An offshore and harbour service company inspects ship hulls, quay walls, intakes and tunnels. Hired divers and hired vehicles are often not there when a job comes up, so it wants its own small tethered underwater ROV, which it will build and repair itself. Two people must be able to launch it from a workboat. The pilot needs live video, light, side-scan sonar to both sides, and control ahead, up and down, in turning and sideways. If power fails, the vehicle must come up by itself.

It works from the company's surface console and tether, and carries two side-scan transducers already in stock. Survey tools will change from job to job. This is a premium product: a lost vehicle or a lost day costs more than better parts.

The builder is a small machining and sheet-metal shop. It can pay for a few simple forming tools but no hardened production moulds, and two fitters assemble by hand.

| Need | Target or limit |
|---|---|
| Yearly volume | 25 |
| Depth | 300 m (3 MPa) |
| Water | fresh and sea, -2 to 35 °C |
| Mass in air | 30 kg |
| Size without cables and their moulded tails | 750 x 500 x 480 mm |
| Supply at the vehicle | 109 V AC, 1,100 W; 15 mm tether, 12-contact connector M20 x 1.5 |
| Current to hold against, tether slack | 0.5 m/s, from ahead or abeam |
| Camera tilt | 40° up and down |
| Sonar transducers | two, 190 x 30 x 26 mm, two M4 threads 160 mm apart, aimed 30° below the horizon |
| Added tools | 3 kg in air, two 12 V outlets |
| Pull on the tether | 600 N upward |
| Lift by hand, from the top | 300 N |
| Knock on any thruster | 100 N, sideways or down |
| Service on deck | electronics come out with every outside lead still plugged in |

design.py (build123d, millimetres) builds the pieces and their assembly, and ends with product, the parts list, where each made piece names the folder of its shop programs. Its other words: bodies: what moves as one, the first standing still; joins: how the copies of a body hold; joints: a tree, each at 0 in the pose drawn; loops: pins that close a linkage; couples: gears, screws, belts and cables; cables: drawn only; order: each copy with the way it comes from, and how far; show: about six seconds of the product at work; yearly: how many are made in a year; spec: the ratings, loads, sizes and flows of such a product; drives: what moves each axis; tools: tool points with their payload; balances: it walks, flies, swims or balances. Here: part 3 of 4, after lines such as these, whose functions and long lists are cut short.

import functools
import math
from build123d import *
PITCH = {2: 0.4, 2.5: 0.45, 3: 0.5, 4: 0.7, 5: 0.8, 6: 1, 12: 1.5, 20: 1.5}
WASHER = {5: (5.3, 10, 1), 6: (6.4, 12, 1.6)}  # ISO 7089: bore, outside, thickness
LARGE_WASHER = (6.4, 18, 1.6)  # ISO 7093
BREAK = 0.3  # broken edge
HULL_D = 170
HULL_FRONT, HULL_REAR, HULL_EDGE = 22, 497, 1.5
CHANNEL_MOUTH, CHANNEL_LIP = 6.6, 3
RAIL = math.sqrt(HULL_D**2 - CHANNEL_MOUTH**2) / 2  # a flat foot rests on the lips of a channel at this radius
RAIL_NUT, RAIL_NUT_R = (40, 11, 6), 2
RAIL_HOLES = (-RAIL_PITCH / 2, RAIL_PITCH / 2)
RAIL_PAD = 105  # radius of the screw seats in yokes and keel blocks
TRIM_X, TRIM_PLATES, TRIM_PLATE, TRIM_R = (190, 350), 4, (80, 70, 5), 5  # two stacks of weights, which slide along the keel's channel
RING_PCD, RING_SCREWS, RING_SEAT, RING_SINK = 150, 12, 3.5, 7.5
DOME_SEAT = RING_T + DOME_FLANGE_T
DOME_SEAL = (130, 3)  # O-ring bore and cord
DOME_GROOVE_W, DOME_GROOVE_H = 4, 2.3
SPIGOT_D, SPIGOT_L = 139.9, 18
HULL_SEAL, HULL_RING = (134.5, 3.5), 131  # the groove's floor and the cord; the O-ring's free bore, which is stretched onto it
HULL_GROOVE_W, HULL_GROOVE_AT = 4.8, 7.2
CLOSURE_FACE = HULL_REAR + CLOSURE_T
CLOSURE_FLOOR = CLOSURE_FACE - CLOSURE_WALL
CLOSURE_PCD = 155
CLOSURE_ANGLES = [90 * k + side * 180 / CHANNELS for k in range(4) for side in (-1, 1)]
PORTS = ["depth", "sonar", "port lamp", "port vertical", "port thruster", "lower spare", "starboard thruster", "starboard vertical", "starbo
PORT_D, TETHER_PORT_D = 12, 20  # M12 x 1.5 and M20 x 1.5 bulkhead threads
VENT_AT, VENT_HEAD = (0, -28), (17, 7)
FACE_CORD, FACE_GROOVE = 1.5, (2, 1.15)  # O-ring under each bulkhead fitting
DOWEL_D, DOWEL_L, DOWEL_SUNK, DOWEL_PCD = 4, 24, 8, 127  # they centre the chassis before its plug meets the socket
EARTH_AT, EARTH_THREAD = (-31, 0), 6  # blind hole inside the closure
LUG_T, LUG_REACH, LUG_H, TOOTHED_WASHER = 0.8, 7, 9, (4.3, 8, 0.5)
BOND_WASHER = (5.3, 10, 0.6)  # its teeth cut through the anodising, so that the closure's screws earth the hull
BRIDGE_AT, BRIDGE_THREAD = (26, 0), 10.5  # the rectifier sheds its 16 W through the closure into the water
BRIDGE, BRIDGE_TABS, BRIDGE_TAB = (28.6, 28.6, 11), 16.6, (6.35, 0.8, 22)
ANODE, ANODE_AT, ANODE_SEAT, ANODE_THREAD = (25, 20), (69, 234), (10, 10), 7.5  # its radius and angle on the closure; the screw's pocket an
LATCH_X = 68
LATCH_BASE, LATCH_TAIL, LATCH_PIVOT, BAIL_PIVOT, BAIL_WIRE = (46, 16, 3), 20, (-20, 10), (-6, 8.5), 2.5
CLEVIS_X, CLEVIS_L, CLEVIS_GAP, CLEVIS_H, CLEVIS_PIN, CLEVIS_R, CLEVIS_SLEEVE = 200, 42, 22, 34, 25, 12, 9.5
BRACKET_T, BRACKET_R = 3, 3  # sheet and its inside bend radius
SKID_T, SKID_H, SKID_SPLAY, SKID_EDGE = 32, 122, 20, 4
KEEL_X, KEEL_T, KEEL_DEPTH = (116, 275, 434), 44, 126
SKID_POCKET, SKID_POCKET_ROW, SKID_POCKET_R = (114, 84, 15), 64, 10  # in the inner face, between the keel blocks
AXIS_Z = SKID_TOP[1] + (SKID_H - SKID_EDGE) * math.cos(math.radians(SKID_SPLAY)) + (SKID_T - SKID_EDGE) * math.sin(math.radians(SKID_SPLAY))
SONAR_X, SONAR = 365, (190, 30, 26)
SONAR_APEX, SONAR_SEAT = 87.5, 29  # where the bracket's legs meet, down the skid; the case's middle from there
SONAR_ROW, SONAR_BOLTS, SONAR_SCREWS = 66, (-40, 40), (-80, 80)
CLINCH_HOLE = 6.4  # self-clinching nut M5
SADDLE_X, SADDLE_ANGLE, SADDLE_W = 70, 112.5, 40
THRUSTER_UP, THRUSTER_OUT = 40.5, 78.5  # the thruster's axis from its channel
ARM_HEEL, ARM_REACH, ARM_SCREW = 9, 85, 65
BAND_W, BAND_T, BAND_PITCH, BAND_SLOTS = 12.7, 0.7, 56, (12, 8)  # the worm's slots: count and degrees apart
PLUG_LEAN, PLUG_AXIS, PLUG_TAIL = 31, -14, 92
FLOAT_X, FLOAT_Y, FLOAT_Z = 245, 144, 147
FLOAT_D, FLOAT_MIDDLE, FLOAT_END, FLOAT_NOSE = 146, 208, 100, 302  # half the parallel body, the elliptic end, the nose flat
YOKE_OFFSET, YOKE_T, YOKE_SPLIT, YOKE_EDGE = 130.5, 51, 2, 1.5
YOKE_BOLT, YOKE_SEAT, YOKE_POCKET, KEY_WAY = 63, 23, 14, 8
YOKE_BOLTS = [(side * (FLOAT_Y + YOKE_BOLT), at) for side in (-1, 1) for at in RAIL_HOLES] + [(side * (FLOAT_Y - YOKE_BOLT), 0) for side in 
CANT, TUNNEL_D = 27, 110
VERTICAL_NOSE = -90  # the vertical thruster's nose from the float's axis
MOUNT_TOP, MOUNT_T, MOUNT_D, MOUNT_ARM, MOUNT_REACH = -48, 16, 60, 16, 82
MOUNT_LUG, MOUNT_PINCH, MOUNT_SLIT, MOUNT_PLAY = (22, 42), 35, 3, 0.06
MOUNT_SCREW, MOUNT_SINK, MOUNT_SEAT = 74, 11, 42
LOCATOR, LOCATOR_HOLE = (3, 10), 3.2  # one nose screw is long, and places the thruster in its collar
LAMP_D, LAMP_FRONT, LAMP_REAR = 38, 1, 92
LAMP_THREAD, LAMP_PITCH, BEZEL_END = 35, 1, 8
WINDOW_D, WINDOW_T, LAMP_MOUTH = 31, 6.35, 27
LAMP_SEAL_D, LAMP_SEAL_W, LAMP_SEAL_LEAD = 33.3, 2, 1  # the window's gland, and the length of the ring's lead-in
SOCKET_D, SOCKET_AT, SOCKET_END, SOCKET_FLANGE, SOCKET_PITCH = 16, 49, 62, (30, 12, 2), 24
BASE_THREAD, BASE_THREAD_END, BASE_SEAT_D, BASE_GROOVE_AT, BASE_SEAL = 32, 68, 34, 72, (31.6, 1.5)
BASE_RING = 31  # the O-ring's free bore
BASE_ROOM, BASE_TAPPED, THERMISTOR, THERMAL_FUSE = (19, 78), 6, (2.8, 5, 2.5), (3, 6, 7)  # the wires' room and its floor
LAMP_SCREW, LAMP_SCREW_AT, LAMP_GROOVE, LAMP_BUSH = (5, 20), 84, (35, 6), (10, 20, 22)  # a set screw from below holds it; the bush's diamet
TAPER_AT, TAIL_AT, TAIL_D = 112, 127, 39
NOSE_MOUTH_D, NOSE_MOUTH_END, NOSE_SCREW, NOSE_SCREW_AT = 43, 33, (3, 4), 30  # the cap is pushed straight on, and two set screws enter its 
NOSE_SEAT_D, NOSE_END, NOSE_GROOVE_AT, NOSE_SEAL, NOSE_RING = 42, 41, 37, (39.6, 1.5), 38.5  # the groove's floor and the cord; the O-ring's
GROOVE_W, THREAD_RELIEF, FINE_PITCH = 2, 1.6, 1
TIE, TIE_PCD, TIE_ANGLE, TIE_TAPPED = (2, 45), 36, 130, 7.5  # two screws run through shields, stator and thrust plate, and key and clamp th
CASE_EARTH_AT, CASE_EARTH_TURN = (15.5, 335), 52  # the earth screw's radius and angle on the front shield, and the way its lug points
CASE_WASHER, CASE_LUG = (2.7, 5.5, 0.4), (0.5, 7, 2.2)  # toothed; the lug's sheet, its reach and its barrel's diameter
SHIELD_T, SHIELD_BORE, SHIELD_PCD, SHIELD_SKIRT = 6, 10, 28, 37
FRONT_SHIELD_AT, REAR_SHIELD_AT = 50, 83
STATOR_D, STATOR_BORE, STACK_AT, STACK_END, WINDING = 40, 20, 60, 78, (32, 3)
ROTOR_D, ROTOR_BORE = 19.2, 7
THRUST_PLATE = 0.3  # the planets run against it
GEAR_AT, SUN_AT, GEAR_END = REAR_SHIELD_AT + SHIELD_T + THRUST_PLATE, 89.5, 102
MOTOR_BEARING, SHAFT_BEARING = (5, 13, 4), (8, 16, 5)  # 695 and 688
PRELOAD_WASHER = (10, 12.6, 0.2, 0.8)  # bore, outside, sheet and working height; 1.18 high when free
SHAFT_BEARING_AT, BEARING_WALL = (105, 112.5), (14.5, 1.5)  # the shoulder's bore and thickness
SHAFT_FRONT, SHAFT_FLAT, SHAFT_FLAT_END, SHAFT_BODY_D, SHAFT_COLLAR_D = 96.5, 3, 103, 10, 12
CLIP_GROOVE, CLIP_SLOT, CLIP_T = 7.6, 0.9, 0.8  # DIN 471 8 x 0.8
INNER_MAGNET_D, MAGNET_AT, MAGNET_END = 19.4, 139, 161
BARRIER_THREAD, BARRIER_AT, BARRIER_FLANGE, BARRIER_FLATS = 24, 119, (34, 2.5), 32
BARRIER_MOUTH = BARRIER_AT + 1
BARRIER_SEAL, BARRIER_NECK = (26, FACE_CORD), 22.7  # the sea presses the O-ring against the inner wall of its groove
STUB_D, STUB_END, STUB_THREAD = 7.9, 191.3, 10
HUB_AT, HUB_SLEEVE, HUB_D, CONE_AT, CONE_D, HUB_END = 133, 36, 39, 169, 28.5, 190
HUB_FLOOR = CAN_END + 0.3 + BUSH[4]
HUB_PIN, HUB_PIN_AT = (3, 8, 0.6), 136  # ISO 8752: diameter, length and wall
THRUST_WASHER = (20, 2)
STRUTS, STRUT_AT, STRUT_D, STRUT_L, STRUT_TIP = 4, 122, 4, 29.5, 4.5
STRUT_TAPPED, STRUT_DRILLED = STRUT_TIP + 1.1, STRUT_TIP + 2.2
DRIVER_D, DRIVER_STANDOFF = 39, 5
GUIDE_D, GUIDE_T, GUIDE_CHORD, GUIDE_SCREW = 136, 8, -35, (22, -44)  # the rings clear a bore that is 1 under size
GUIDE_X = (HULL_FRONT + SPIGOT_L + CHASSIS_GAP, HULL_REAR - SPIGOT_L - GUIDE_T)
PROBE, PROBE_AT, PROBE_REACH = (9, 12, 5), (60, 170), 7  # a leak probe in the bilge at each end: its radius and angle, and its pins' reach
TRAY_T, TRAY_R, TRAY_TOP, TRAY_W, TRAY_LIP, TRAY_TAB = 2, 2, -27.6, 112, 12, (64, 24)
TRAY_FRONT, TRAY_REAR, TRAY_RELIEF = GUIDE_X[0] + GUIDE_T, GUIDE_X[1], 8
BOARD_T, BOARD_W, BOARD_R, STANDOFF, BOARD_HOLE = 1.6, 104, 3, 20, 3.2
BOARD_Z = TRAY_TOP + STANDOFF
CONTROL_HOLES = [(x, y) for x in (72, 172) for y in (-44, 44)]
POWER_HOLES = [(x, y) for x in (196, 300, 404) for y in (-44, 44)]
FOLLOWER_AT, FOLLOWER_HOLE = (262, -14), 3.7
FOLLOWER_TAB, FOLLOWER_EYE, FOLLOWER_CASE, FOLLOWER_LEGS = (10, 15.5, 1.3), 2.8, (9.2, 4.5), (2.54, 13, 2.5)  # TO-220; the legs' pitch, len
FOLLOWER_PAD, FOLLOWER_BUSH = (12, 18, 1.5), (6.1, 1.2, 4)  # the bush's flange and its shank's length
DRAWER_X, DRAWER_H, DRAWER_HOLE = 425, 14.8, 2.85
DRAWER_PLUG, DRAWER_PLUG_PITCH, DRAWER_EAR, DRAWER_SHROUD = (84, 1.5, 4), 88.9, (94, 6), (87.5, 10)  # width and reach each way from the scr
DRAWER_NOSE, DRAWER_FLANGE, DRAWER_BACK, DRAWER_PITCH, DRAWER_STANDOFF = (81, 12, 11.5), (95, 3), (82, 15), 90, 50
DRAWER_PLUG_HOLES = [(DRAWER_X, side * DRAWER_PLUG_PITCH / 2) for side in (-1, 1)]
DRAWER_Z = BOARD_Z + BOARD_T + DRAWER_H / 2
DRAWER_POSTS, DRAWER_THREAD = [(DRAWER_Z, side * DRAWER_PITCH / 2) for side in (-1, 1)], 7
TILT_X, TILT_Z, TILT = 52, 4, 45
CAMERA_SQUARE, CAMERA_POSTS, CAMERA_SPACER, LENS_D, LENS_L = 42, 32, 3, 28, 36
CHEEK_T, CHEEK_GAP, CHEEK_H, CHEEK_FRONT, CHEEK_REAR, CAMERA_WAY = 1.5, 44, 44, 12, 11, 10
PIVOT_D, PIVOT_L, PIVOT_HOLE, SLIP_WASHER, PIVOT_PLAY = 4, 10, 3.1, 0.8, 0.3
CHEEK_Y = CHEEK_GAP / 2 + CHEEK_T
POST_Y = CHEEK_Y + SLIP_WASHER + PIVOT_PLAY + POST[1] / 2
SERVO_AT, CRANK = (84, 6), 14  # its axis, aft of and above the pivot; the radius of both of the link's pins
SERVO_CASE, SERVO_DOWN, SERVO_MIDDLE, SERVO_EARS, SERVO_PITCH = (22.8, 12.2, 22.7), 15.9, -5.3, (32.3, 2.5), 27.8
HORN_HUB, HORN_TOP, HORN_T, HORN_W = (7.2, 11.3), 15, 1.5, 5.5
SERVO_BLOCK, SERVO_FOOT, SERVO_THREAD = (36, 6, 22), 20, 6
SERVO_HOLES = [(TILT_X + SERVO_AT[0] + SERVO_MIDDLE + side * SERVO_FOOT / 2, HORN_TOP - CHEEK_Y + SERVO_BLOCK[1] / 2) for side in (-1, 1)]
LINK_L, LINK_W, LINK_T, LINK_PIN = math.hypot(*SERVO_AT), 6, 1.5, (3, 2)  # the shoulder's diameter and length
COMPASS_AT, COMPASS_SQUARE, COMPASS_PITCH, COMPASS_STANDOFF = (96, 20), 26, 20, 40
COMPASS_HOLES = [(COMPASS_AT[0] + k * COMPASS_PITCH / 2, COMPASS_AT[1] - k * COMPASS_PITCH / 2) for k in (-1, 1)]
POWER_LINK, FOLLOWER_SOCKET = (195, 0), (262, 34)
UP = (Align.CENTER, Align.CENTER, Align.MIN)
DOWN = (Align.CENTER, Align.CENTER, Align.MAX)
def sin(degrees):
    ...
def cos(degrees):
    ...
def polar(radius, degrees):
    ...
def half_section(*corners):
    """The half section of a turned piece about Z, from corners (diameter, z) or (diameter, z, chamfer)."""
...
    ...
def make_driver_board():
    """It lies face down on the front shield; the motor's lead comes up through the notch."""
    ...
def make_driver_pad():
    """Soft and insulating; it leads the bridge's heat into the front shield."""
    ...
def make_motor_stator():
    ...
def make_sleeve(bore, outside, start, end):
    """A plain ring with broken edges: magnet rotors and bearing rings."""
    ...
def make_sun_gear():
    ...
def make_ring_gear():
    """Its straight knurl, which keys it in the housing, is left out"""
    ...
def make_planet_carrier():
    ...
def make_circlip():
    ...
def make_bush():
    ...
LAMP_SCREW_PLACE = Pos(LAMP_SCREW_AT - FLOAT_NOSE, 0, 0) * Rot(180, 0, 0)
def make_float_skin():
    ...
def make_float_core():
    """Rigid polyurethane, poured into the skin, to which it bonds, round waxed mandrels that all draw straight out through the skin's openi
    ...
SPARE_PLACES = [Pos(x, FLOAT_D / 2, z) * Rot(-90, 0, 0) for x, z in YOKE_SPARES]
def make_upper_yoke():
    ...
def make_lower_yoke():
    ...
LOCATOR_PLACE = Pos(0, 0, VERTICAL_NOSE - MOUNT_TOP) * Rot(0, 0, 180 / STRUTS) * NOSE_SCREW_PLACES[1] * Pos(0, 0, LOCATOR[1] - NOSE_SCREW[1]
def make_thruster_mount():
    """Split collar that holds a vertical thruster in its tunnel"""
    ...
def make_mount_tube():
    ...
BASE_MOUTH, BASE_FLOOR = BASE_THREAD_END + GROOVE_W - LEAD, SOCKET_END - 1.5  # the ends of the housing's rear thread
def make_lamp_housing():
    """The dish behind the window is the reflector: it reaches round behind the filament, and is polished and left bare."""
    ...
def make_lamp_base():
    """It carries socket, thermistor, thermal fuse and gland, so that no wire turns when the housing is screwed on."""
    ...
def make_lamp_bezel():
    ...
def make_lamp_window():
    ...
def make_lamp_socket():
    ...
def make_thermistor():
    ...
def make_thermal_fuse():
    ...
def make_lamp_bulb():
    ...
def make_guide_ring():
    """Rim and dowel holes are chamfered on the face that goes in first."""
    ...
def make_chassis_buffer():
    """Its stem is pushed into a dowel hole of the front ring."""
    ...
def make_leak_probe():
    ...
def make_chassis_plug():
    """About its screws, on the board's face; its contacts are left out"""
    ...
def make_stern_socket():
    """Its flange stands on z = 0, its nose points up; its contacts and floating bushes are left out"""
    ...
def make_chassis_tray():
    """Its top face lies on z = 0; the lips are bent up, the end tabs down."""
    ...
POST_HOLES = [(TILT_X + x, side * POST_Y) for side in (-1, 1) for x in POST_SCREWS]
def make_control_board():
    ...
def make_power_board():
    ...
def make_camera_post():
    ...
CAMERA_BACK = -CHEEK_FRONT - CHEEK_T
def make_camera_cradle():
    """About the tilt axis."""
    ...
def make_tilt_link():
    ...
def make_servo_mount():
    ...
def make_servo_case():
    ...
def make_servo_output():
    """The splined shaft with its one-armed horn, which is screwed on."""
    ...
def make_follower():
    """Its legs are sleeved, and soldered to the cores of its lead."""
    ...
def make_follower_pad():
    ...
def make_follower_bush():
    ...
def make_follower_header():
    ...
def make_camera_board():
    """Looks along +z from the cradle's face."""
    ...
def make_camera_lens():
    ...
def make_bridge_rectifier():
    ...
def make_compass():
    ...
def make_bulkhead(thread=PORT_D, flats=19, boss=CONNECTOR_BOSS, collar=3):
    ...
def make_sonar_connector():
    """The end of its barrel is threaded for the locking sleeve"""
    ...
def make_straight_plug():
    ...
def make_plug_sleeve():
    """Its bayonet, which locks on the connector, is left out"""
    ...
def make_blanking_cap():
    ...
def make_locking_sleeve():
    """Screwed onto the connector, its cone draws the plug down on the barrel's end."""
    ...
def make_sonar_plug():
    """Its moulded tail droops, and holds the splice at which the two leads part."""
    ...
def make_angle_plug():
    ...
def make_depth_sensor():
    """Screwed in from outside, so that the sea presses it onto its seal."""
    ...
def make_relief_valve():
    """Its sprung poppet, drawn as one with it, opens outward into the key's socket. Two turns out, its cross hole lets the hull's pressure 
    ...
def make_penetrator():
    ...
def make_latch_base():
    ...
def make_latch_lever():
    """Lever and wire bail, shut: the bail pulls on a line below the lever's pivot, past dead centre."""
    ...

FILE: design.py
def make_cap_screw(d, length):
    head = {2: 3.8, 2.5: 4.5, 3: 5.5, 4: 7, 5: 8.5, 6: 10}[d]
    with BuildPart() as screw:
        revolve(half_section((0, -length), (d, -length, 0.12 * d), (d, 0), (head, 0), (head, d, 0.1 * d), (0, d)), Axis.Z)
        with BuildSketch(Plane.XY.offset(d)):
            RegularPolygon({2: 1.5, 2.5: 2, 3: 2.5, 4: 3, 5: 4, 6: 5}[d] / 2, 6, major_radius=False)
        extrude(amount=-0.55 * d, mode=Mode.SUBTRACT)
    return screw.part


def make_button_screw(d, length):
    head, high = 1.9 * d if d < 6 else 10.5, 0.55 * d
    with BuildPart() as screw:
        with BuildSketch(Plane.XZ):
            with BuildLine():
                Polyline((0.38 * d, high), (0, high), (0, -length), (0.38 * d, -length), (d / 2, 0.12 * d - length), (d / 2, 0), (head / 2, 0), (head / 2, 0.08 * d))
                RadiusArc((head / 2, 0.08 * d), (0.38 * d, high), -d)
            make_face()
        revolve(axis=Axis.Z)
        with BuildSketch(Plane.XY.offset(high)):
            RegularPolygon(0.31 * d, 6, major_radius=False)
        extrude(amount=-0.35 * d, mode=Mode.SUBTRACT)
    return screw.part


def make_shoulder_screw(d, length, size, stud):
    head, high = d + 3 if d > 3 else d + 2, size
    with BuildPart() as screw:
        revolve(half_section((0, -stud), (size, -stud, BREAK), (size, 0), (d, 0), (d, length), (head, length), (head, length + high, BREAK), (0, length + high)), Axis.Z)
        with BuildSketch(Plane.XY.offset(length + high)):
            RegularPolygon(1, 6, major_radius=False)
        extrude(amount=-1.5, mode=Mode.SUBTRACT)
    return screw.part


def make_pin(d, length):
    with BuildPart() as pin:
        revolve(half_section((0, 0), (d, 0, 0.1 * d), (d, length, 0.1 * d), (0, length)), Axis.Z)
    return pin.part


def make_spring_pin():
    d, length, wall = HUB_PIN
    with BuildPart() as pin:
        revolve(half_section((d - 2 * wall, 0), (d, 0, BREAK), (d, -length, BREAK), (d - 2 * wall, -length)), Axis.Z)
        Box(0.36, d, length, align=(Align.CENTER, Align.MAX, Align.MAX), mode=Mode.SUBTRACT)
    return pin.part


def make_wave_washer(bore, outside, sheet, high):
    """Three waves, at their working height."""
    wave = (high - sheet) / 2
    rims = [Edge.make_spline([(*polar(d / 2, a), wave + wave * cos(3 * a)) for a in range(0, 360, 10)], periodic=True) for d in (bore, outside)]
    with BuildPart() as washer:
        extrude(Face.make_surface_from_curves(*rims), sheet, dir=(0, 0, 1))
    return washer.part


def make_earth_lug():
    with BuildPart() as lug:
        with BuildSketch():
            Circle(TOOTHED_WASHER[1] / 2)
            Rectangle(LUG_REACH, 3.4, align=(Align.MIN, Align.CENTER))
        extrude(amount=LUG_T)
        Hole(TOOTHED_WASHER[0] / 2)
        with Locations((LUG_REACH, 0)):
            Cylinder(2, LUG_H, align=UP)
        with Locations((LUG_REACH, 0, LUG_H)):
            Cylinder(1.3, LUG_H / 2, align=DOWN, mode=Mode.SUBTRACT)
    return lug.part


def make_case_lug():
    sheet, reach, barrel = CASE_LUG
    with BuildPart() as lug:
        with BuildSketch():
            Circle(CASE_WASHER[1] / 2)
            Rectangle(reach - 3, barrel - 0.6, align=(Align.MIN, Align.CENTER))
        extrude(amount=sheet)
        Hole(CASE_WASHER[0] / 2)
        with Locations(Plane.YZ.offset(reach) * Pos(0, barrel / 2 - 0.1)):
            Cylinder(barrel / 2, reach / 2, align=DOWN)
            Cylinder(barrel / 2 - 0.35, reach / 3, align=DOWN, mode=Mode.SUBTRACT)
    return lug.part


def make_set_screw(d, length):
    with BuildPart() as screw:
        revolve(half_section((0, 0), (d, 0, 0.06 * d), (d, -length, 0.12 * d), (0, -length)), Axis.Z)
        with BuildSketch():
            RegularPolygon(d / 4, 6, major_radius=False)
        extrude(amount=-0.55 * d, mode=Mode.SUBTRACT)
    return screw.part


def make_lock_nut(d):
    flats, hexagon, high = {2: (4, 1.6, 2.2), 2.5: (5, 2, 2.75), 3: (5.5, 2.4, 4), 4: (7, 3.2, 5), 5: (8, 4.7, 6.2), 6: (10, 5.2, 7)}[d]
    with BuildPart() as nut:
        with BuildSketch():
            RegularPolygon(flats / 2, 6, major_radius=False)
        extrude(amount=hexagon)
        Cylinder(0.46 * flats, high, align=UP)
        Hole(d / 2)
    return nut.part


def make_clinch_nut():
    with BuildPart() as nut:
        revolve(half_section((5, -0.9), (CLINCH_HOLE, -0.9), (CLINCH_HOLE, 0), (8.7, 0), (8.7, 2), (5, 2)), Axis.Z)
    return nut.part


def make_washer(bore, outside, thickness):
    with BuildPart() as washer:
        Cylinder(outside / 2, thickness, align=UP)
        Hole(bore / 2)
    return washer.part


def make_standoff(d, length, stud, depth):
    """Male-female with a stud, else tapped at both ends."""
    flats, pitch = d + 2.5, PITCH[d]
    with BuildPart() as standoff:
        Cylinder(0.59 * flats, length, align=UP)
        chamfer(standoff.edges().filter_by(GeomType.CIRCLE), 0.08 * flats)
        with BuildSketch():
            RegularPolygon(flats / 2, 6, major_radius=False, rotation=30)
        extrude(amount=length, mode=Mode.INTERSECT)
        with Locations((0, 0, length)):
            Cylinder(d / 2, depth, align=DOWN, mode=Mode.SUBTRACT)
        if stud:
            undercut = d - 1.3 * pitch
            revolve(half_section((0, 0), (undercut, 0), (undercut, -1.5 * pitch), (d, -1.5 * pitch), (d, -stud, 0.6 * pitch), (0, -stud)), Axis.Z)
        else:
            Cylinder(d / 2, depth, align=UP, mode=Mode.SUBTRACT)
    return standoff.part


def make_o_ring(bore, cord):
    with BuildPart() as ring:
        Torus((bore + cord) / 2, cord / 2)
    return ring.part


def make_bearing_ring(size, inner):
    """The row of balls is one with the inner ring"""
    bore, outside, width = size
    track, ball, gap = bore + 2.6, 1.2, 0.03
    with BuildPart() as ring:
        add(make_sleeve(bore, track, 0, width) if inner else make_sleeve(track + 0.1, outside, 0, width))
        with Locations((0, 0, width / 2)):
            Torus(track / 2, ball / 2 + (0 if inner else gap), mode=Mode.ADD if inner else Mode.SUBTRACT)
    return ring.part


# ---------------------------------------------------------------- where things stand

SIDES = (-1, 1)  # port, starboard
FLIP = Rot(180, 0, 0)
AXIS = Pos(0, 0, AXIS_Z)
HULL = AXIS * Plane((0, 0, 0), x_dir=(0, 0, 1), z_dir=(1, 0, 0)).location


def channel(station, angle):
    """On the lips of a channel: z points out of the hull."""
    return AXIS * Pos(station, 0, 0) * Rot(angle, 0, 0) * Pos(0, 0, RAIL)


def across(station, height):
    """A plate across the hull: x to starboard, y up, z aft."""
    return AXIS * Plane((station, 0, height), x_dir=(0, 1, 0), z_dir=(1, 0, 0)).location


def skid_face(side, station=0, down=0):
    """On a skid's outer face: y up the face, z out of it."""
    outboard, height = skid_point(down)
    return AXIS * Plane((station, side * outboard, height), x_dir=(-side, 0, 0), z_dir=(0, side * cos(SKID_SPLAY), sin(SKID_SPLAY))).location

def port(name):
    return HULL * Pos(*port_at(name), CLOSURE_FACE)


SADDLES = [channel(SADDLE_X, SADDLE_ANGLE), channel(SADDLE_X, -SADDLE_ANGLE) * Rot(0, 0, 180)]
CRADLES = [saddle * Pos(0, THRUSTER_UP, THRUSTER_OUT) for saddle in SADDLES]
FLOATS = [AXIS * Pos(FLOAT_X, side * FLOAT_Y, FLOAT_Z) * Rot(-side * CANT, 0, 0) for side in SIDES]
THRUSTERS = [Pos(0, cradle.position.Y, cradle.position.Z - AXIS_Z) * HULL for cradle in CRADLES] + [at * Pos(0, 0, VERTICAL_NOSE) * Rot(0, 0, 180 / STRUTS) for at in FLOATS]
THRUSTER_NAMES = ["port thruster", "starboard thruster", "port vertical", "starboard vertical"]
ANGLE_PLUGS = [at * Rot(0, 0, turn) * FLIP for at, turn in zip(THRUSTERS, (180 + PLUG_LEAN, 180 - PLUG_LEAN, -180 / STRUTS, -180 / STRUTS))]
DRIVERS = [at * Pos(0, 0, FRONT_SHIELD_AT - DRIVER_STANDOFF) * FLIP for at in THRUSTERS]
CASE_EARTHS = [at * Pos(*polar(*CASE_EARTH_AT), FRONT_SHIELD_AT) * Rot(0, 0, CASE_EARTH_TURN) * FLIP for at in THRUSTERS]
NOSE_SCREWS = [[at * place for place in NOSE_SCREW_PLACES[:count]] for at, count in zip(THRUSTERS, (2, 2, 1, 1))]
MOUNTS = [at * Pos(0, 0, MOUNT_TOP) for at in FLOATS]
LAMPS = [at * Plane.YZ.offset(-FLOAT_NOSE).location for at in FLOATS]
YOKE_X = [FLOAT_X + side * YOKE_OFFSET for side in SIDES]
YOKES = [across(x, FLOAT_Z) for x in YOKE_X]
YOKE_BOLT_PLACES = [AXIS * Pos(x + along, y, FLOAT_Z) for x in YOKE_X for y, along in YOKE_BOLTS]
LATCHES = [channel(LATCH_X, angle) for angle in (0, 180)]
CLEVIS = channel(CLEVIS_X, 0)
CLEVIS_SIDES = [CLEVIS * Pos(0, side * (CLEVIS_GAP / 2 + BRACKET_T), CLEVIS_PIN) * Rot(-side * 90, 0, 0) for side in SIDES]
PADS = [channel(x, 0) for x in YOKE_X] + [channel(x, 180) for x in KEEL_X]
RAIL_FEET = [*LATCHES, CLEVIS, *SADDLES]
TRIMS = [channel(x, 180) for x in TRIM_X]
RAIL_NUT_PLACES = RAIL_FEET + PADS + TRIMS
CRADLE_BOLTS = [Pos(x, ARM_WEB, ARM_SCREW) * Rot(-90, 0, 0) for x in RAIL_HOLES]
SONAR_BRACKETS = [skid_face(side, SONAR_X, SONAR_APEX) for side in SIDES]
SONARS = [at * SONAR_BACK.location for at in SONAR_BRACKETS]
THRUSTER_PORTS, LAMP_PORTS, SPARE_PORTS = ([port(name) for name in PORTS if name.endswith(kinds)] for kinds in (("thruster", "vertical"), "lamp", "spare"))
BULKHEADS = THRUSTER_PORTS + [at * FLIP for at in THRUSTERS]
VENT = HULL * Pos(*VENT_AT, CLOSURE_FACE)
SEALED_PORTS = BULKHEADS + LAMP_PORTS + SPARE_PORTS + [port("sonar"), port("depth"), VENT]
CLOSURE_SCREWS = [HULL * Pos(*polar(CLOSURE_PCD / 2, a), CLOSURE_FACE) for a in CLOSURE_ANGLES]
ANODE_PLACE = HULL * Pos(*polar(*ANODE_AT), CLOSURE_FACE)
EARTH, RECTIFIER, *SOCKET_POSTS = (HULL * Pos(*at, CLOSURE_FLOOR) * FLIP for at in (EARTH_AT, BRIDGE_AT, *DRAWER_POSTS))
STERN_SOCKET = HULL * Pos(DRAWER_Z, 0, CLOSURE_FLOOR - DRAWER_STANDOFF) * FLIP
DOWELS = [HULL * at for at in PolarLocations(DOWEL_PCD / 2, 2, 90)]
PROBES = [HULL * Rot(0, 0, PROBE_AT[1]) * Pos(PROBE_AT[0], 0, station) * turn for station, turn in ((TRAY_FRONT, Pos()), (TRAY_REAR, FLIP))]
TRAY = AXIS * Pos(0, 0, TRAY_TOP)
FOLLOWER = TRAY * Pos(*FOLLOWER_AT, FOLLOWER_PAD[2])
BOARDS = AXIS * Pos(0, 0, BOARD_Z)
PIVOT = AXIS * Pos(TILT_X, 0, TILT_Z)
CHEEKS = [PIVOT * Pos(0, side * CHEEK_Y, 0) * Rot(-side * 90, 0, 0) for side in SIDES]
SERVO = PIVOT * Pos(SERVO_AT[0], HORN_TOP - CHEEK_Y, SERVO_AT[1]) * Plane.XZ.location
LINK_ENDS = [PIVOT * Pos(0, -CHEEK_Y, CRANK) * Plane.XZ.location, SERVO * Pos(0, CRANK, HORN_TOP)]
LINK = LINK_ENDS[0] * Rot(0, 0, math.degrees(math.atan2(SERVO_AT[1], SERVO_AT[0]))) * Pos(LINK_L / 2, 0, (LINK_PIN[1] - LINK_T) / 2)
THERMISTORS, THERMAL_FUSES = ([at * Pos(side * ((PORT_D + BASE_ROOM[0]) / 4 - 0.3), 0, BASE_ROOM[1]) * FLIP for at in LAMPS] for side in (1, -1))
CAMERA = PIVOT * Pos(CAMERA_BACK, 0, 0) * Rot(0, -90, 0)
COMPASS = BOARDS * Pos(*COMPASS_AT, BOARD_T + COMPASS_STANDOFF)
MOTOR_BEARING_AT = (FRONT_SHIELD_AT + SHIELD_T - MOTOR_BEARING[2], REAR_SHIELD_AT)


def copies(piece, places, *offsets):
    """One copy at each offset from each place; a number is a shift along z."""
    return [place * (shift if isinstance(shift, Location) else Pos(0, 0, shift)) * piece for place in places for shift in offsets or (0,)]


def in_rail(height):
    return [Pos(x, 0, height) for x in RAIL_HOLES]


if __name__ == "__main__":
    assembly = Compound(children=[
        HULL * make_hull(),  # Hull-1
        HULL * make_dome(),  # Dome-1
        HULL * make_dome_ring(),  # Dome ring-1
        HULL * make_dome_carrier(),  # Dome carrier-1
        HULL * make_rear_closure(),  # Rear closure-1
        HULL * Pos(0, 0, DOME_SEAT + DOME_GROOVE_H - DOME_SEAL[1] / 2) * make_o_ring(*DOME_SEAL),  # Dome O-ring-1
        *copies(make_o_ring(*HULL_SEAL), [HULL], HULL_FRONT + HULL_GROOVE_AT + HULL_GROOVE_W / 2, HULL_REAR - HULL_GROOVE_AT - HULL_GROOVE_W / 2),  # Hull O-ring
        *copies(make_cap_screw(4, 14), [HULL * at for at in PolarLocations(RING_PCD / 2, RING_SCREWS, 180 / RING_SCREWS)], Pos(0, 0, RING_SEAT) * FLIP),  # Ring screw
        *copies(make_cap_screw(4, 8), [HULL * at for at in PolarLocations(RING_PCD / 2, 2)], FLIP),  # Keeper screw
        *copies(make_set_screw(5, 20), [HULL * Pos(*at) for at in JACKS], Pos(0, 0, -0.5) * FLIP),  # Jacking screw
        *copies(make_washer(*BOND_WASHER), CLOSURE_SCREWS),  # Bond washer
        *copies(make_cap_screw(5, 25), CLOSURE_SCREWS, BOND_WASHER[2]),  # Closure screw
        ANODE_PLACE * make_anode(),  # Anode-1
        ANODE_PLACE * Pos(0, 0, ANODE_SEAT[1]) * make_cap_screw(5, 16),  # Anode screw-1
        *copies(make_pin(DOWEL_D, DOWEL_L), DOWELS, HULL_REAR - SPIGOT_L + DOWEL_SUNK - DOWEL_L),  # Chassis dowel
        *copies(make_bulkhead(), BULKHEADS),  # Bulkhead connector
        *copies(make_bulkhead(), LAMP_PORTS),  # Lamp connector
        *copies(make_bulkhead(), SPARE_PORTS),  # Accessory connector
        port("sonar") * make_sonar_connector(),  # Sonar connector-1
        HULL * Pos(0, 0, CLOSURE_FACE) * make_bulkhead(TETHER_PORT_D, 28, (25, 30), 6),  # Tether connector-1
        *copies(make_straight_plug(), THRUSTER_PORTS),  # Straight plug
        *copies(make_plug_sleeve(), THRUSTER_PORTS),  # Plug sleeve
        *copies(make_straight_plug(), LAMP_PORTS),  # Lamp plug
        *copies(make_plug_sleeve(), LAMP_PORTS),  # Lamp plug sleeve
        *copies(make_blanking_cap(), SPARE_PORTS),  # Blanking cap
        port("sonar") * make_sonar_plug(),  # Sonar plug-1
        port("sonar") * make_locking_sleeve(),  # Locking sleeve-1
        port("depth") * make_depth_sensor(),  # Depth sensor-1
        VENT * make_relief_valve(),  # Relief valve-1
        *copies(make_o_ring(PORT_D, FACE_CORD), SEALED_PORTS, FACE_GROOVE[1] / 2),  # Port O-ring
        HULL * Pos(0, 0, CLOSURE_FACE + FACE_GROOVE[1] / 2) * make_o_ring(TETHER_PORT_D, FACE_CORD),  # Tether O-ring-1
        EARTH * make_washer(*TOOTHED_WASHER),  # Earth washer-1
        EARTH * Pos(0, 0, TOOTHED_WASHER[2]) * make_earth_lug(),  # Earth lug-1
        EARTH * Pos(0, 0, TOOTHED_WASHER[2] + LUG_T) * make_cap_screw(4, 6),  # Earth screw-1
        RECTIFIER * make_bridge_rectifier(),  # Bridge rectifier-1
        RECTIFIER * Pos(0, 0, BRIDGE[2]) * make_cap_screw(5, 20),  # Bridge screw-1
        *copies(make_standoff(2.5, DRAWER_STANDOFF, 6, 7), SOCKET_POSTS),  # Socket standoff
        STERN_SOCKET * make_stern_socket(),  # Stern socket-1
        *copies(make_cap_screw(2.5, 8), SOCKET_POSTS, DRAWER_STANDOFF + DRAWER_FLANGE[1]),  # Socket screw
        *copies(make_rail_nut(), RAIL_NUT_PLACES, HULL_D / 2 - RAIL - CHANNEL_LIP - RAIL_NUT[2]),  # Rail nut
        *copies(make_latch_base(), LATCHES),  # Latch base
        *copies(make_latch_lever(), LATCHES),  # Latch lever
        *copies(make_button_screw(6, 12), LATCHES, *in_rail(LATCH_BASE[2])),  # Rail screw
        *copies(make_button_screw(6, 12), [CLEVIS, *SADDLES], *in_rail(BRACKET_T)),  # Rail screw
        *copies(make_pad_sleeve(), PADS, *in_rail(0)),  # Pad sleeve
        *copies(make_washer(*LARGE_WASHER), PADS, *in_rail(RAIL_PAD - RAIL)),  # Pad washer
        *copies(make_cap_screw(6, 30), PADS, *in_rail(RAIL_PAD - RAIL + LARGE_WASHER[2])),  # Pad screw
        *copies(make_trim_weight(), TRIMS, *[k * TRIM_PLATE[2] for k in range(TRIM_PLATES)]),  # Trim weight
        *copies(make_washer(*WASHER[6]), TRIMS, *in_rail(TRIM_PLATES * TRIM_PLATE[2])),  # Trim washer
        *copies(make_cap_screw(6, 30), TRIMS, *in_rail(TRIM_PLATES * TRIM_PLATE[2] + WASHER[6][2])),  # Trim screw
        CLEVIS * make_tether_clevis(),  # Tether clevis-1
        CLEVIS * Pos(0, CLEVIS_GAP / 2, CLEVIS_PIN) * Rot(90, 0, 0) * make_clevis_sleeve(),  # Clevis sleeve-1
        *copies(make_washer(*WASHER[6]), CLEVIS_SIDES),  # Clevis washer
        CLEVIS_SIDES[1] * Pos(0, 0, WASHER[6][2]) * make_cap_screw(6, 40),  # Clevis bolt-1
        CLEVIS_SIDES[0] * Pos(0, 0, WASHER[6][2]) * make_lock_nut(6),  # Clevis nut-1
        *copies(make_keel_block(), [across(x, 0) for x in KEEL_X]),  # Keel block
        skid_face(-1) * make_port_skid(),  # Port skid-1
        skid_face(1) * Rot(0, 180, 0) * make_starboard_skid(),  # Starboard skid-1
        *copies(make_button_screw(6, 45), [skid_face(side, x, -y) for side in SIDES for x, y in SKID_HOLES]),  # Skid screw
        *copies(make_sonar_bracket(), SONAR_BRACKETS),  # Sonar bracket
        *copies(make_sonar_case(), SONARS),  # Sonar case
        *copies(make_sonar_face(), SONARS),  # Sonar face
        *copies(make_button_screw(4, 10), SONARS, *[Pos(x, 0, -BRACKET_T) * FLIP for x in SONAR_SCREWS]),  # Sonar screw
        *copies(make_clinch_nut(), [skid_face(side, x, -y) for side in SIDES for x, y in SONAR_HOLES], BRACKET_T),  # Sonar nut
        *copies(make_button_screw(5, 25), [skid_face(side, x, -y) for side in SIDES for x, y in SONAR_HOLES], Pos(0, 0, SKID_POCKET[2] - SKID_T) * FLIP),  # Sonar bolt
        *copies(make_thruster_arm(), SADDLES),  # Thruster arm
        *copies(make_thruster_cradle(), CRADLES),  # Thruster cradle
        *copies(make_button_screw(4, 12), SADDLES, *[at * Pos(0, 0, 1.5 * BRACKET_T) for at in CRADLE_BOLTS]),  # Cradle screw
        *copies(make_lock_nut(4), SADDLES, *[at * Pos(0, 0, -BRACKET_T / 2) * FLIP for at in CRADLE_BOLTS]),  # Cradle nut
        *copies(make_band_clamp(), CRADLES, Pos(-BAND_PITCH / 2, 0, 0), Pos(BAND_PITCH / 2, 0, 0)),  # Band clamp
        *copies(make_band_worm(), CRADLES, Pos(-BAND_PITCH / 2, 0, 0), Pos(BAND_PITCH / 2, 0, 0)),  # Band worm
        *copies(make_thruster_housing(), THRUSTERS),  # Thruster housing
        *copies(make_nose_cap(), THRUSTERS),  # Nose cap
        *copies(make_o_ring(*NOSE_SEAL), THRUSTERS, NOSE_GROOVE_AT + GROOVE_W / 2),  # Nose O-ring
        *copies(make_set_screw(*NOSE_SCREW), sum(NOSE_SCREWS, [])),  # Nose screw
        *copies(make_angle_plug(), ANGLE_PLUGS),  # Angle plug
        *copies(make_driver_board(), DRIVERS),  # Driver board
        *copies(make_standoff(2.5, DRIVER_STANDOFF, 6, 3.5), DRIVERS, *[Pos(side * SHIELD_PCD / 2, 0, -DRIVER_STANDOFF) for side in SIDES]),  # Driver standoff
        *copies(make_cap_screw(2.5, 4), DRIVERS, *[Pos(side * SHIELD_PCD / 2, 0, BOARD_T) for side in SIDES]),  # Driver screw
        *copies(make_driver_pad(), THRUSTERS, FRONT_SHIELD_AT),  # Driver pad
        *copies(make_front_shield(), THRUSTERS),  # Front shield
        *copies(make_wave_washer(*PRELOAD_WASHER), THRUSTERS, MOTOR_BEARING_AT[0] - PRELOAD_WASHER[3]),  # Preload washer
        *copies(make_cap_screw(*TIE), THRUSTERS, *[Pos(*at, FRONT_SHIELD_AT) * FLIP for at in TIE_HOLES]),  # Tie screw
        *copies(make_washer(*CASE_WASHER), CASE_EARTHS),  # Thruster earth washer
        *copies(make_case_lug(), CASE_EARTHS, CASE_WASHER[2]),  # Thruster earth lug
        *copies(make_cap_screw(2.5, 6), CASE_EARTHS, CASE_WASHER[2] + CASE_LUG[0]),  # Thruster earth screw
        *copies(make_rear_shield(), THRUSTERS),  # Rear shield
        *copies(make_motor_stator(), THRUSTERS),  # Motor stator
        *copies(make_sleeve(ROTOR_BORE, ROTOR_D, STACK_AT, STACK_END), THRUSTERS),  # Motor rotor
        *copies(make_motor_shaft(), THRUSTERS),  # Motor shaft
        *copies(make_bearing_ring(MOTOR_BEARING, True), THRUSTERS, *MOTOR_BEARING_AT),  # Motor bearing inner
        *copies(make_bearing_ring(MOTOR_BEARING, False), THRUSTERS, *MOTOR_BEARING_AT),  # Motor bearing outer
        *copies(make_sun_gear(), THRUSTERS),  # Sun gear
        *copies(make_thrust_plate(), THRUSTERS, GEAR_AT - THRUST_PLATE),  # Thrust plate
        *copies(make_ring_gear(), THRUSTERS),  # Ring gear
        *copies(make_planet_carrier(), THRUSTERS),  # Planet carrier
        *copies(make_coupling_shaft(), THRUSTERS),  # Coupling shaft
        *copies(make_bearing_ring(SHAFT_BEARING, True), THRUSTERS, *SHAFT_BEARING_AT),  # Shaft bearing inner
        *copies(make_bearing_ring(SHAFT_BEARING, False), THRUSTERS, *SHAFT_BEARING_AT),  # Shaft bearing outer
        *copies(make_bearing_spacer(), THRUSTERS),  # Bearing spacer
        *copies(make_circlip(), THRUSTERS, SHAFT_BEARING_AT[0] - CLIP_T),  # Circlip
        *copies(make_sleeve(SHAFT_BODY_D, INNER_MAGNET_D, MAGNET_AT, MAGNET_END), THRUSTERS),  # Inner magnet
        *copies(make_barrier(), THRUSTERS),  # Barrier
        *copies(make_o_ring(*BARRIER_SEAL), THRUSTERS, TAIL_AT - FACE_GROOVE[1] / 2),  # Barrier O-ring
        *copies(make_outer_magnet(), THRUSTERS),  # Outer magnet
        *copies(make_propeller_hub(), THRUSTERS),  # Propeller hub
        *copies(make_bush(), THRUSTERS, Pos(0, 0, HUB_FLOOR) * FLIP, HUB_END),  # Hub bush
        *copies(make_right_propeller(), THRUSTERS[1::2]),  # Right propeller
        *copies(make_left_propeller(), THRUSTERS[::2]),  # Left propeller
        *copies(make_hub_ring(), THRUSTERS),  # Hub ring
        *copies(make_spring_pin(), THRUSTERS, *HUB_PIN_PLACES),  # Hub pin
        *copies(make_thrust_washer(), THRUSTERS, STUB_END),  # Thrust washer
        *copies(make_washer(*WASHER[5]), THRUSTERS, STUB_END + THRUST_WASHER[1]),  # Stub washer
        *copies(make_cap_screw(5, 12), THRUSTERS, STUB_END + THRUST_WASHER[1] + WASHER[5][2]),  # Stub screw
        *copies(make_duct(), THRUSTERS),  # Duct
        *copies(make_duct_strut(), THRUSTERS, *STRUT_PLACES),  # Duct strut
        *copies(make_float_skin(), FLOATS),  # Float skin
        *copies(make_float_core(), FLOATS),  # Float core
        *copies(make_thruster_mount(), MOUNTS),  # Thruster mount
        *copies(make_cap_screw(4, 20), MOUNTS, Pos(MOUNT_LUG[0] / 2, MOUNT_PINCH, -MOUNT_T / 2) * Rot(0, 90, 0)),  # Pinch screw
        *copies(make_set_screw(*LOCATOR), MOUNTS, LOCATOR_PLACE),  # Locating screw
        *copies(make_mount_tube(), MOUNTS, *[Pos(side * MOUNT_SCREW, 0) for side in SIDES]),  # Mount tube
        *copies(make_washer(*WASHER[5]), FLOATS, *[Pos(side * MOUNT_SCREW, 0, MOUNT_SEAT) for side in SIDES]),  # Mount washer
        *copies(make_cap_screw(5, 100), FLOATS, *[Pos(side * MOUNT_SCREW, 0, MOUNT_SEAT + WASHER[5][2]) for side in SIDES]),  # Mount screw
        *copies(make_lamp_housing(), LAMPS),  # Lamp housing
        *copies(make_lamp_bezel(), LAMPS),  # Lamp bezel
        *copies(make_lamp_window(), LAMPS),  # Lamp window
        *copies(make_o_ring(WINDOW_D, 1.5), LAMPS, BEZEL_END + LAMP_SEAL_W / 2),  # Lamp O-ring
        *copies(make_lamp_base(), LAMPS),  # Lamp base
        *copies(make_o_ring(*BASE_SEAL), LAMPS, BASE_GROOVE_AT + GROOVE_W / 2),  # Base O-ring
        *copies(make_thermistor(), THERMISTORS),  # Lamp thermistor
        *copies(make_thermal_fuse(), THERMAL_FUSES),  # Thermal fuse
        *copies(make_lamp_socket(), LAMPS),  # Lamp socket
        *copies(make_cap_screw(2.5, 6), LAMPS, *[Pos(side * SOCKET_PITCH / 2, 0, SOCKET_END - SOCKET_FLANGE[2]) * FLIP for side in SIDES]),  # Holder screw
        *copies(make_lamp_bulb(), LAMPS),  # Lamp bulb
        *copies(make_penetrator(), LAMPS, LAMP_REAR),  # Lamp penetrator
        *copies(make_o_ring(PORT_D, FACE_CORD), LAMPS, LAMP_REAR + FACE_GROOVE[1] / 2),  # Gland O-ring
        *copies(make_washer(LAMP_SCREW[0], *LAMP_BUSH[:2]), FLOATS, LAMP_SCREW_PLACE * Pos(0, 0, LAMP_BUSH[2])),  # Lamp bush
        *copies(make_set_screw(*LAMP_SCREW), FLOATS, LAMP_SCREW_PLACE * Pos(0, 0, LAMP_GROOVE[0] / 2 + LAMP_SCREW[1])),  # Lamp screw
        *copies(make_upper_yoke(), YOKES),  # Upper yoke
        *copies(make_lower_yoke(), YOKES),  # Lower yoke
        *copies(make_washer(*WASHER[5]), YOKE_BOLT_PLACES, YOKE_SEAT),  # Bolt washer
        *copies(make_washer(*WASHER[5]), YOKE_BOLT_PLACES, -YOKE_SEAT - WASHER[5][2]),  # Nut washer
        *copies(make_cap_screw(5, 55), YOKE_BOLT_PLACES, YOKE_SEAT + WASHER[5][2]),  # Yoke bolt
        *copies(make_lock_nut(5), YOKE_BOLT_PLACES, Pos(0, 0, -YOKE_SEAT - WASHER[5][2]) * FLIP),  # Yoke nut
        *copies(make_cap_screw(4, 12), YOKES[1:], *SPARE_PLACES),  # Accessory screw
        *copies(make_guide_ring(), [HULL], *GUIDE_X),  # Guide ring
        *copies(make_chassis_buffer(), DOWELS, Pos(0, 0, GUIDE_X[0]) * FLIP),  # Chassis buffer
        *copies(make_leak_probe(), PROBES),  # Leak probe
        *copies(make_cap_screw(3, 12), PROBES, PROBE[2]),  # Probe screw
        TRAY * make_chassis_tray(),  # Chassis tray-1
        *copies(make_button_screw(4, 10), [AXIS * Pos(x, 0, GUIDE_SCREW[1]) * Rot(0, turn, 0) for x, turn in ((TRAY_FRONT + TRAY_T, 90), (TRAY_REAR - TRAY_T, -90))], *[Pos(0, side * GUIDE_SCREW[0]) for side in SIDES]),  # Tray screw
        *copies(make_standoff(3, STANDOFF, 6, 6), [TRAY * Pos(*at) for at in CONTROL_HOLES + POWER_HOLES]),  # Board standoff
        *copies(make_lock_nut(3), [TRAY * Pos(*at) for at in CONTROL_HOLES + POWER_HOLES], Pos(0, 0, -TRAY_T) * FLIP),  # Standoff nut
        BOARDS * make_control_board(),  # Control board-1
        FOLLOWER * make_follower_pad(),  # Follower pad-1
        FOLLOWER * make_follower(),  # Follower-1
        FOLLOWER * Pos(0, 0, FOLLOWER_TAB[2]) * make_follower_bush(),  # Follower bush-1
        FOLLOWER * Pos(0, 0, FOLLOWER_TAB[2] + FOLLOWER_BUSH[1]) * make_cap_screw(2.5, 12),  # Follower screw-1
        TRAY * Pos(*FOLLOWER_AT, -TRAY_T) * FLIP * make_lock_nut(2.5),  # Follower nut-1
        BOARDS * make_power_board(),  # Power board-1
        BOARDS * Pos(*FOLLOWER_SOCKET, BOARD_T) * make_follower_header(),  # Follower header-1
        BOARDS * Pos(DRAWER_X, 0, BOARD_T) * make_chassis_plug(),  # Chassis plug-1

        *copies(make_cap_screw(2.5, 12), [BOARDS * Pos(*at) for at in DRAWER_PLUG_HOLES], BOARD_T + DRAWER_EAR[1]),  # Plug screw
        *copies(make_lock_nut(2.5), [BOARDS * Pos(*at) for at in DRAWER_PLUG_HOLES], FLIP),  # Plug nut
        *copies(make_button_screw(3, 6), [BOARDS * Pos(*at) for at in CONTROL_HOLES + POWER_HOLES], BOARD_T),  # Board screw
        *copies(make_camera_post(), [BOARDS * Pos(TILT_X, side * POST_Y, BOARD_T) * Rot(0, 0, 90 - 90 * side) for side in SIDES]),  # Camera post
        *copies(make_button_screw(3, 6), [BOARDS * Pos(*at) for at in POST_HOLES + COMPASS_HOLES + SERVO_HOLES], FLIP),  # Foot screw
        *copies(make_standoff(3, COMPASS_STANDOFF, 0, 8), [BOARDS * Pos(*at) for at in COMPASS_HOLES], BOARD_T),  # Compass standoff
        COMPASS * make_compass(),  # Compass-1
        *copies(make_button_screw(3, 6), [BOARDS * Pos(*at) for at in COMPASS_HOLES], 2 * BOARD_T + COMPASS_STANDOFF),  # Compass screw
        PIVOT * make_camera_cradle(),  # Camera cradle-1
        CAMERA * make_camera_board(),  # Camera board-1
        CAMERA * make_camera_lens(),  # Camera lens-1
        *copies(make_cap_screw(2.5, 6), [CAMERA * at for at in GridLocations(CAMERA_POSTS, CAMERA_POSTS, 2, 2)], Pos(0, 0, -CHEEK_T) * FLIP),  # Camera screw
        *copies(make_shoulder_screw(PIVOT_D, PIVOT_L, 3, 7), CHEEKS),  # Pivot screw
        *copies(make_washer(4.3, 9, SLIP_WASHER), CHEEKS),  # Slip washer
        *copies(make_lock_nut(3), CHEEKS, Pos(0, 0, -CHEEK_T) * FLIP),  # Pivot nut
        SERVO * Pos(SERVO_MIDDLE, 0, -SERVO_BLOCK[1]) * make_servo_mount(),  # Servo mount-1
        SERVO * make_servo_case(),  # Servo case-1
        SERVO * make_servo_output(),  # Servo output-1
        *copies(make_cap_screw(2, 8), [SERVO], *[Pos(SERVO_MIDDLE + side * SERVO_PITCH / 2, 0, SERVO_EARS[1]) for side in SIDES]),  # Servo screw
        LINK * make_tilt_link(),  # Tilt link-1
        *copies(make_shoulder_screw(*LINK_PIN, 2, 4), LINK_ENDS),  # Link screw
        *copies(make_lock_nut(2), LINK_ENDS, Pos(0, 0, -CHEEK_T) * FLIP),  # Link nut
    ])


# ---------------------------------------------------------------- the product

ALLOY, STAINLESS, ACETAL = "aluminium 6061-T6", "stainless steel 316", "acetal (POM)"
BLACK, YELLOW, RUBBER = "#0c0c0e anodised", "#d6d62e plastic", "black rubber"
PROP_RPM, PROP_WATTS = 2700, 186
PROP_TORQUE = round(PROP_WATTS / (PROP_RPM * math.pi / 30), 2)
AFT, AHEAD, ABOVE, BELOW = (1, 0, 0), (-1, 0, 0), (0, 0, 1), (0, 0, -1)


def thread(male, d, start, end, at=(0, 0), pitch=None):
    return {"male": male, "d": d, "pitch": pitch or PITCH[d], "from": [*at, start], "to": [*at, end]}


def made(material, finish, **more):
    return {"material": material, "finish": finish, **more}


def bought(name, material, finish, grams, **more):
    return {"bought": name, "material": material, "finish": finish, "grams": grams, **more}


def a4(name):
    return {"bought": name, "material": STAINLESS, "finish": "stainless steel"}


def o_ring(bore, cord, compound="rubber NBR"):
    """By its free sizes; one on a spigot is drawn stretched on its groove's floor."""
    return {"bought": f"ORING {bore}x{cord}", "material": compound, "finish": RUBBER}


def connector(contacts):
    """Thrusters, lamps and 12 V accessories differ in their contacts, so that no plug fits a wrong port."""
    return bought(f"underwater bulkhead connector M12 x 1.5 with face seal, {contacts} contacts, 300 V 5 A", STAINLESS, "stainless steel", 22, threads=[thread(True, PORT_D, 0, -10)])


MOTOR = "frameless brushless motor 40 x 18, 150 V, 1.5 A, 210 W, 0.12 N m at 16200 rpm, Hall sensors, two through holes, sleeved lead with 10-way plug"
REDUCER = "planetary reducer gear set 40 mm, 6 to 1, module 0.3, 1.5 N m, ring gear knurled and tapped"
LATCH = "toggle latch 46 x 19 with wire bail and safety screw, stainless, 300 N"
HOSE_CLAMP = "worm-drive hose clamp 40 to 60, band 12.7, stainless"
COUPLING = "permanent-magnet coupling 31 x 30, 8 poles, 1.3 N m, outer rotor in a sealed stainless jacket"
CAMERA_UNIT = "colour board camera 42 x 42, 1/3 inch CCD, lens 4 mm F1.2, 12 V 2 W"
SONAR_UNIT = "side-scan sonar transducer 190 x 30, 12 V 5 W, 300 m"
SONAR_LEAD = "underwater plug with twin lead and locking sleeve, 8 contacts"
LAMP_UNIT = "quartz halogen bulb 120 V 150 W in flanged ceramic socket"
SERVO_UNIT = "micro servo 23 x 12 with metal gears and one-armed horn, 5 V, 0.18 N m"
THRUSTER_PLUG, LAMP_PLUG = (f"keyed underwater cable plug with locking sleeve, straight, {contacts} contacts" for contacts in (6, 5))

PIECES = {
    "Hull": made(ALLOY, BLACK), "Dome ring": made(ALLOY, BLACK), "Dome carrier": made(ALLOY, BLACK), "Rear closure": made(ALLOY, BLACK),
    "Dome": made("acrylic", "clear"),
    "Rail nut": made(STAINLESS, "stainless steel"), "Tether clevis": made(STAINLESS, "stainless steel"), "Clevis sleeve": made(STAINLESS, "stainless steel"),
    "Thruster arm": made(STAINLESS, "stainless steel"), "Thruster cradle": made(STAINLESS, "stainless steel"), "Sonar bracket": made("aluminium 5052-H32", "dark grey paint"),
    "Keel block": made(ACETAL, "black plastic"), "Port skid": made("HDPE", YELLOW), "Starboard skid": made("HDPE", YELLOW),
    "Thruster housing": made(ALLOY, BLACK, threads=[thread(False, BARRIER_THREAD, TAIL_AT, BARRIER_AT, pitch=FINE_PITCH)]
                             + [{**thread(False, STRUT_D, 0, 0), "from": at.position, "to": (at * Pos(0, 0, -STRUT_TAPPED)).position} for at in STRUT_PLACES]),
    "Nose cap": made(ALLOY, BLACK),
    "Front shield": made(ALLOY, "aluminium"), "Rear shield": made(ALLOY, "aluminium"), "Bearing spacer": made(ALLOY, "aluminium"),
    "Motor shaft": made("stainless steel 420", "steel"), "Coupling shaft": made("stainless steel 420", "steel"),
    "Barrier": made(STAINLESS, "stainless steel", threads=[thread(True, BARRIER_THREAD, TAIL_AT - GROOVE_W, BARRIER_MOUTH, pitch=FINE_PITCH)]),
    "Propeller hub": made(ACETAL, "black plastic"), "Hub ring": made(ACETAL, "#1f9fae plastic"),
    "Right propeller": made("PA12", "#2a9be6 plastic"), "Left propeller": made("PA12", "#2a9be6 plastic"),
    "Thrust washer": made("phenolic laminate", "#7a3524 plastic"),
    "Duct": made(ACETAL, "#3b7cc4 plastic"),
    "Duct strut": made(STAINLESS, "blackened steel", threads=[thread(True, STRUT_D, PITCH[STRUT_D], -STRUT_TIP)]),
    "Driver board": made("FR4", "green"), "Control board": made("FR4", "green"), "Power board": made("FR4", "green"),
    "Float skin": made("PVC", YELLOW),
    "Upper yoke": made("HDPE", "#1c1c1f plastic"), "Lower yoke": made("HDPE", "#1c1c1f plastic"),
    "Thruster mount": made(ALLOY, BLACK), "Mount tube": made(STAINLESS, "stainless steel"),
    "Lamp housing": made(ALLOY, "aluminium", inside="polished aluminium", threads=[thread(False, LAMP_THREAD, LAMP_FRONT, BEZEL_END - 1.5, pitch=LAMP_PITCH), thread(False, BASE_THREAD, BASE_MOUTH, BASE_FLOOR, pitch=LAMP_PITCH)]),
    "Lamp bezel": made(ALLOY, "#b5673a anodised", threads=[thread(True, LAMP_THREAD, LAMP_FRONT, BEZEL_END - 2.4, pitch=LAMP_PITCH)]),
    "Guide ring": made(ACETAL, "black plastic"), "Chassis tray": made("aluminium 5052-H32", BLACK),
    "Camera post": made(ALLOY, "aluminium"), "Camera cradle": made("aluminium 5052-H32", "aluminium"),
    "Servo mount": made(ALLOY, "aluminium"), "Tilt link": made("brass C260", "brass"), "Trim weight": made(STAINLESS, "stainless steel"),
    "Thrust plate": made("spring steel", "bright steel"),
    "Lamp base": made(ALLOY, "aluminium", threads=[thread(True, BASE_THREAD, BASE_THREAD_END, SOCKET_END, pitch=LAMP_PITCH)]),
    "Pad sleeve": made(STAINLESS, "stainless steel"),

    "Float core": bought("two-part polyurethane pouring resin, rigid, closed cell, 320 kg/m3", "polyurethane resin", YELLOW, 1975),
    "Dome O-ring": o_ring(*DOME_SEAL), "Hull O-ring": o_ring(HULL_RING, HULL_SEAL[1]), "Nose O-ring": o_ring(NOSE_RING, NOSE_SEAL[1]), "Barrier O-ring": o_ring(*BARRIER_SEAL),
    "Port O-ring": o_ring(PORT_D, FACE_CORD), "Tether O-ring": o_ring(TETHER_PORT_D, FACE_CORD),
    "Lamp O-ring": o_ring(WINDOW_D, 1.5, "silicone"), "Gland O-ring": o_ring(PORT_D, FACE_CORD, "silicone"), "Base O-ring": o_ring(BASE_RING, BASE_SEAL[1], "silicone"),
    "Ring screw": a4("ISO4762 M4x14"), "Keeper screw": a4("ISO4762 M4x8"), "Closure screw": a4("ISO4762 M5x25"), "Chassis dowel": a4("ISO2338 4x24"),
    "Jacking screw": {"bought": "ISO4026 M5x20", "material": "PA6-GF30", "finish": "white plastic"},
    "Bond washer": bought("toothed lock washer DIN 6798 A 5.3", STAINLESS, "stainless steel", 0.27),
    "Anode": bought("zinc anode 25 x 20, counterbored for M5", "zinc", "zinc", 61), "Anode screw": a4("ISO4762 M5x16"),
    "Trim washer": a4("ISO7089 M6"), "Trim screw": a4("ISO4762 M6x30"), "Nose screw": {**a4("ISO4026 M3x4"), "finish": "blackened steel"},
    "Locating screw": a4("ISO4026 M3x10"), "Accessory screw": a4("ISO4762 M4x12"), "Tie screw": a4("ISO4762 M2x45"), "Thruster earth screw": a4("ISO4762 M2.5x6"),
    "Thruster earth washer": bought("toothed lock washer DIN 6798 A 2.7", STAINLESS, "stainless steel", 0.045),
    "Thruster earth lug": bought("crimp ring terminal M2.5, 0.75 mm2", "copper, tinned", "tin", 0.2),
    "Thermal fuse": bought("thermal fuse 102 C, 200 V DC 3 A, in a ceramic case 7 x 6 x 3", "ceramic", "white", 0.4),
    "Holder screw": a4("ISO4762 M2.5x6"), "Lamp screw": a4("ISO4026 M5x20"),
    "Lamp bush": bought("round coupling nut M5 x 20, 10 across", STAINLESS, "stainless steel", 9.8, threads=[thread(False, LAMP_SCREW[0], 0, LAMP_BUSH[1])]),
    "Lamp thermistor": bought("NTC thermistor 10 k in a ceramic case 5 x 2.8, 250 C", "ceramic", "white", 0.1),
    "Follower": bought("MOSFET IRF740, TO-220, 400 V, on a three-core lead with keyed plug", "copper and epoxy", "black plastic", 2.5),
    "Follower header": bought("keyed header JST B3P-VH, 250 V", "PA66", "white plastic", 0.9),
    "Follower pad": bought("alumina insulating washer for TO-220, 12 x 18 x 1.5, greased", "ceramic", "white", 1.2),
    "Follower bush": bought("insulating shoulder bush for TO-220 and M2.5, 200 C", "PPS", "black plastic", 0.07), "Follower screw": a4("ISO4762 M2.5x12"), "Follower nut": a4("ISO10511 M2.5"),
    "Chassis plug": bought("DIN 41612 type F angled plug, 48 contacts, 6 A 250 V", "PBT-GF30", "grey plastic", 22), "Plug screw": a4("ISO4762 M2.5x12"), "Plug nut": a4("ISO10511 M2.5"),
    "Stern socket": bought("DIN 41612 type F socket on floating bushes, 48 crimp contacts, 6 A 250 V", "PBT-GF30", "grey plastic", 36), "Socket screw": a4("ISO4762 M2.5x8"),
    "Socket standoff": bought("male-female hexagon standoff M2.5 x 50 + 6, 5 across flats, brass", "brass", "brass", 9.1, threads=[thread(True, 2.5, -0.675, -6), thread(False, 2.5, DRAWER_STANDOFF, DRAWER_STANDOFF - 7)]),
    "Chassis buffer": bought("push-in rubber buffer 8 x 5, for a 4.2 mm hole", "rubber EPDM", RUBBER, 0.4),
    "Leak probe": bought("leak probe with two stainless pins, 5 V", "epoxy", "white plastic", 1), "Probe screw": a4("ISO4762 M3x12"),
    "Servo case": bought(SERVO_UNIT, "pa6, glass-filled", "black plastic", 12.7), "Servo output": bought(SERVO_UNIT, "brass and acetal", "white plastic", 1.1),
    "Servo screw": a4("ISO4762 M2x8"), "Link nut": a4("ISO10511 M2"),
    "Link screw": bought("shoulder screw 3 x 2, M2, stainless", STAINLESS, "stainless steel", 0.45, threads=[thread(True, 2, -0.8, -4)]),
    "Rail screw": a4("ISO7380 M6x12"), "Pad washer": bought("large washer ISO 7093, 6.4 x 18 x 1.6", STAINLESS, "stainless steel", 2.8), "Pad screw": a4("ISO4762 M6x30"),
    "Clevis bolt": a4("ISO4762 M6x40"), "Clevis washer": a4("ISO7089 M6"), "Clevis nut": a4("ISO7040 M6"), "Skid screw": a4("ISO7380 M6x45"),
    "Sonar screw": a4("ISO7380 M4x10"), "Sonar bolt": a4("ISO7380 M5x25"), "Sonar nut": a4("CLINCH M5"), "Cradle screw": a4("ISO7380 M4x12"), "Cradle nut": a4("ISO10511 M4"),
    "Driver screw": a4("ISO4762 M2.5x4"), "Stub washer": a4("ISO7089 M5"), "Stub screw": a4("ISO4762 M5x12"),
    "Pinch screw": a4("ISO4762 M4x20"), "Mount washer": a4("ISO7089 M5"), "Mount screw": a4("ISO4762 M5x100"),
    "Bolt washer": a4("ISO7089 M5"), "Nut washer": a4("ISO7089 M5"), "Yoke bolt": a4("ISO4762 M5x55"), "Yoke nut": a4("ISO7040 M5"),
    "Tray screw": a4("ISO7380 M4x10"), "Board screw": a4("ISO7380 M3x6"), "Foot screw": a4("ISO7380 M3x6"), "Compass screw": a4("ISO7380 M3x6"),
    "Camera screw": a4("ISO4762 M2.5x6"), "Pivot nut": a4("ISO10511 M3"), "Standoff nut": a4("ISO10511 M3"),
    "Slip washer": {"bought": "NYLON M4"}, "Earth screw": a4("ISO4762 M4x6"),
    "Earth washer": bought("toothed lock washer DIN 6798 A 4.3", STAINLESS, "stainless steel", 0.14), "Earth lug": bought("crimp ring terminal M4, 2.5 mm2, bent 90 degrees", "copper, tinned", "tin", 0.9),
    "Preload washer": bought("wave spring washer for bearing 624, 12.6 x 10 x 0.2, 15 N", "spring steel", "bright steel", 0.072, flexible=True),
    "Hub pin": bought("slotted spring pin ISO 8752 3 x 8, heavy duty, stainless", "stainless spring steel", "stainless steel", 0.26, flexible=True),
    "Pivot screw": bought("shoulder screw 4 x 10, M3, 12.9", "alloy steel 12.9", "steel", 2.1, threads=[thread(True, 3, -1.5, -7)]),
    "Board standoff": bought("male-female hexagon standoff M3 x 20 + 6, 5.5 across flats, brass", "brass", "brass", 4.45, threads=[thread(True, 3, -0.75, -6), thread(False, 3, STANDOFF, STANDOFF - 6)]),
    "Compass standoff": bought("hexagon standoff M3 x 40, female-female, 5.5 across flats, brass", "brass", "brass", 8.16, threads=[thread(False, 3, 0, 8), thread(False, 3, COMPASS_STANDOFF, COMPASS_STANDOFF - 8)]),
    "Driver standoff": bought("male-female hexagon standoff M2.5 x 5 + 6, 5 across flats, brass", "brass", "brass", 1, threads=[thread(True, 2.5, -0.675, -6), thread(False, 2.5, DRIVER_STANDOFF, DRIVER_STANDOFF - 3.5)]),
    "Driver pad": bought("thermal pad 18 x 14 x 5, soft silicone gap filler, adhesive on one side, 5 W/mK, 5 kV", "silicone", "grey rubber", 3),
    "Bulkhead connector": connector(6), "Lamp connector": connector(5), "Accessory connector": connector(8),
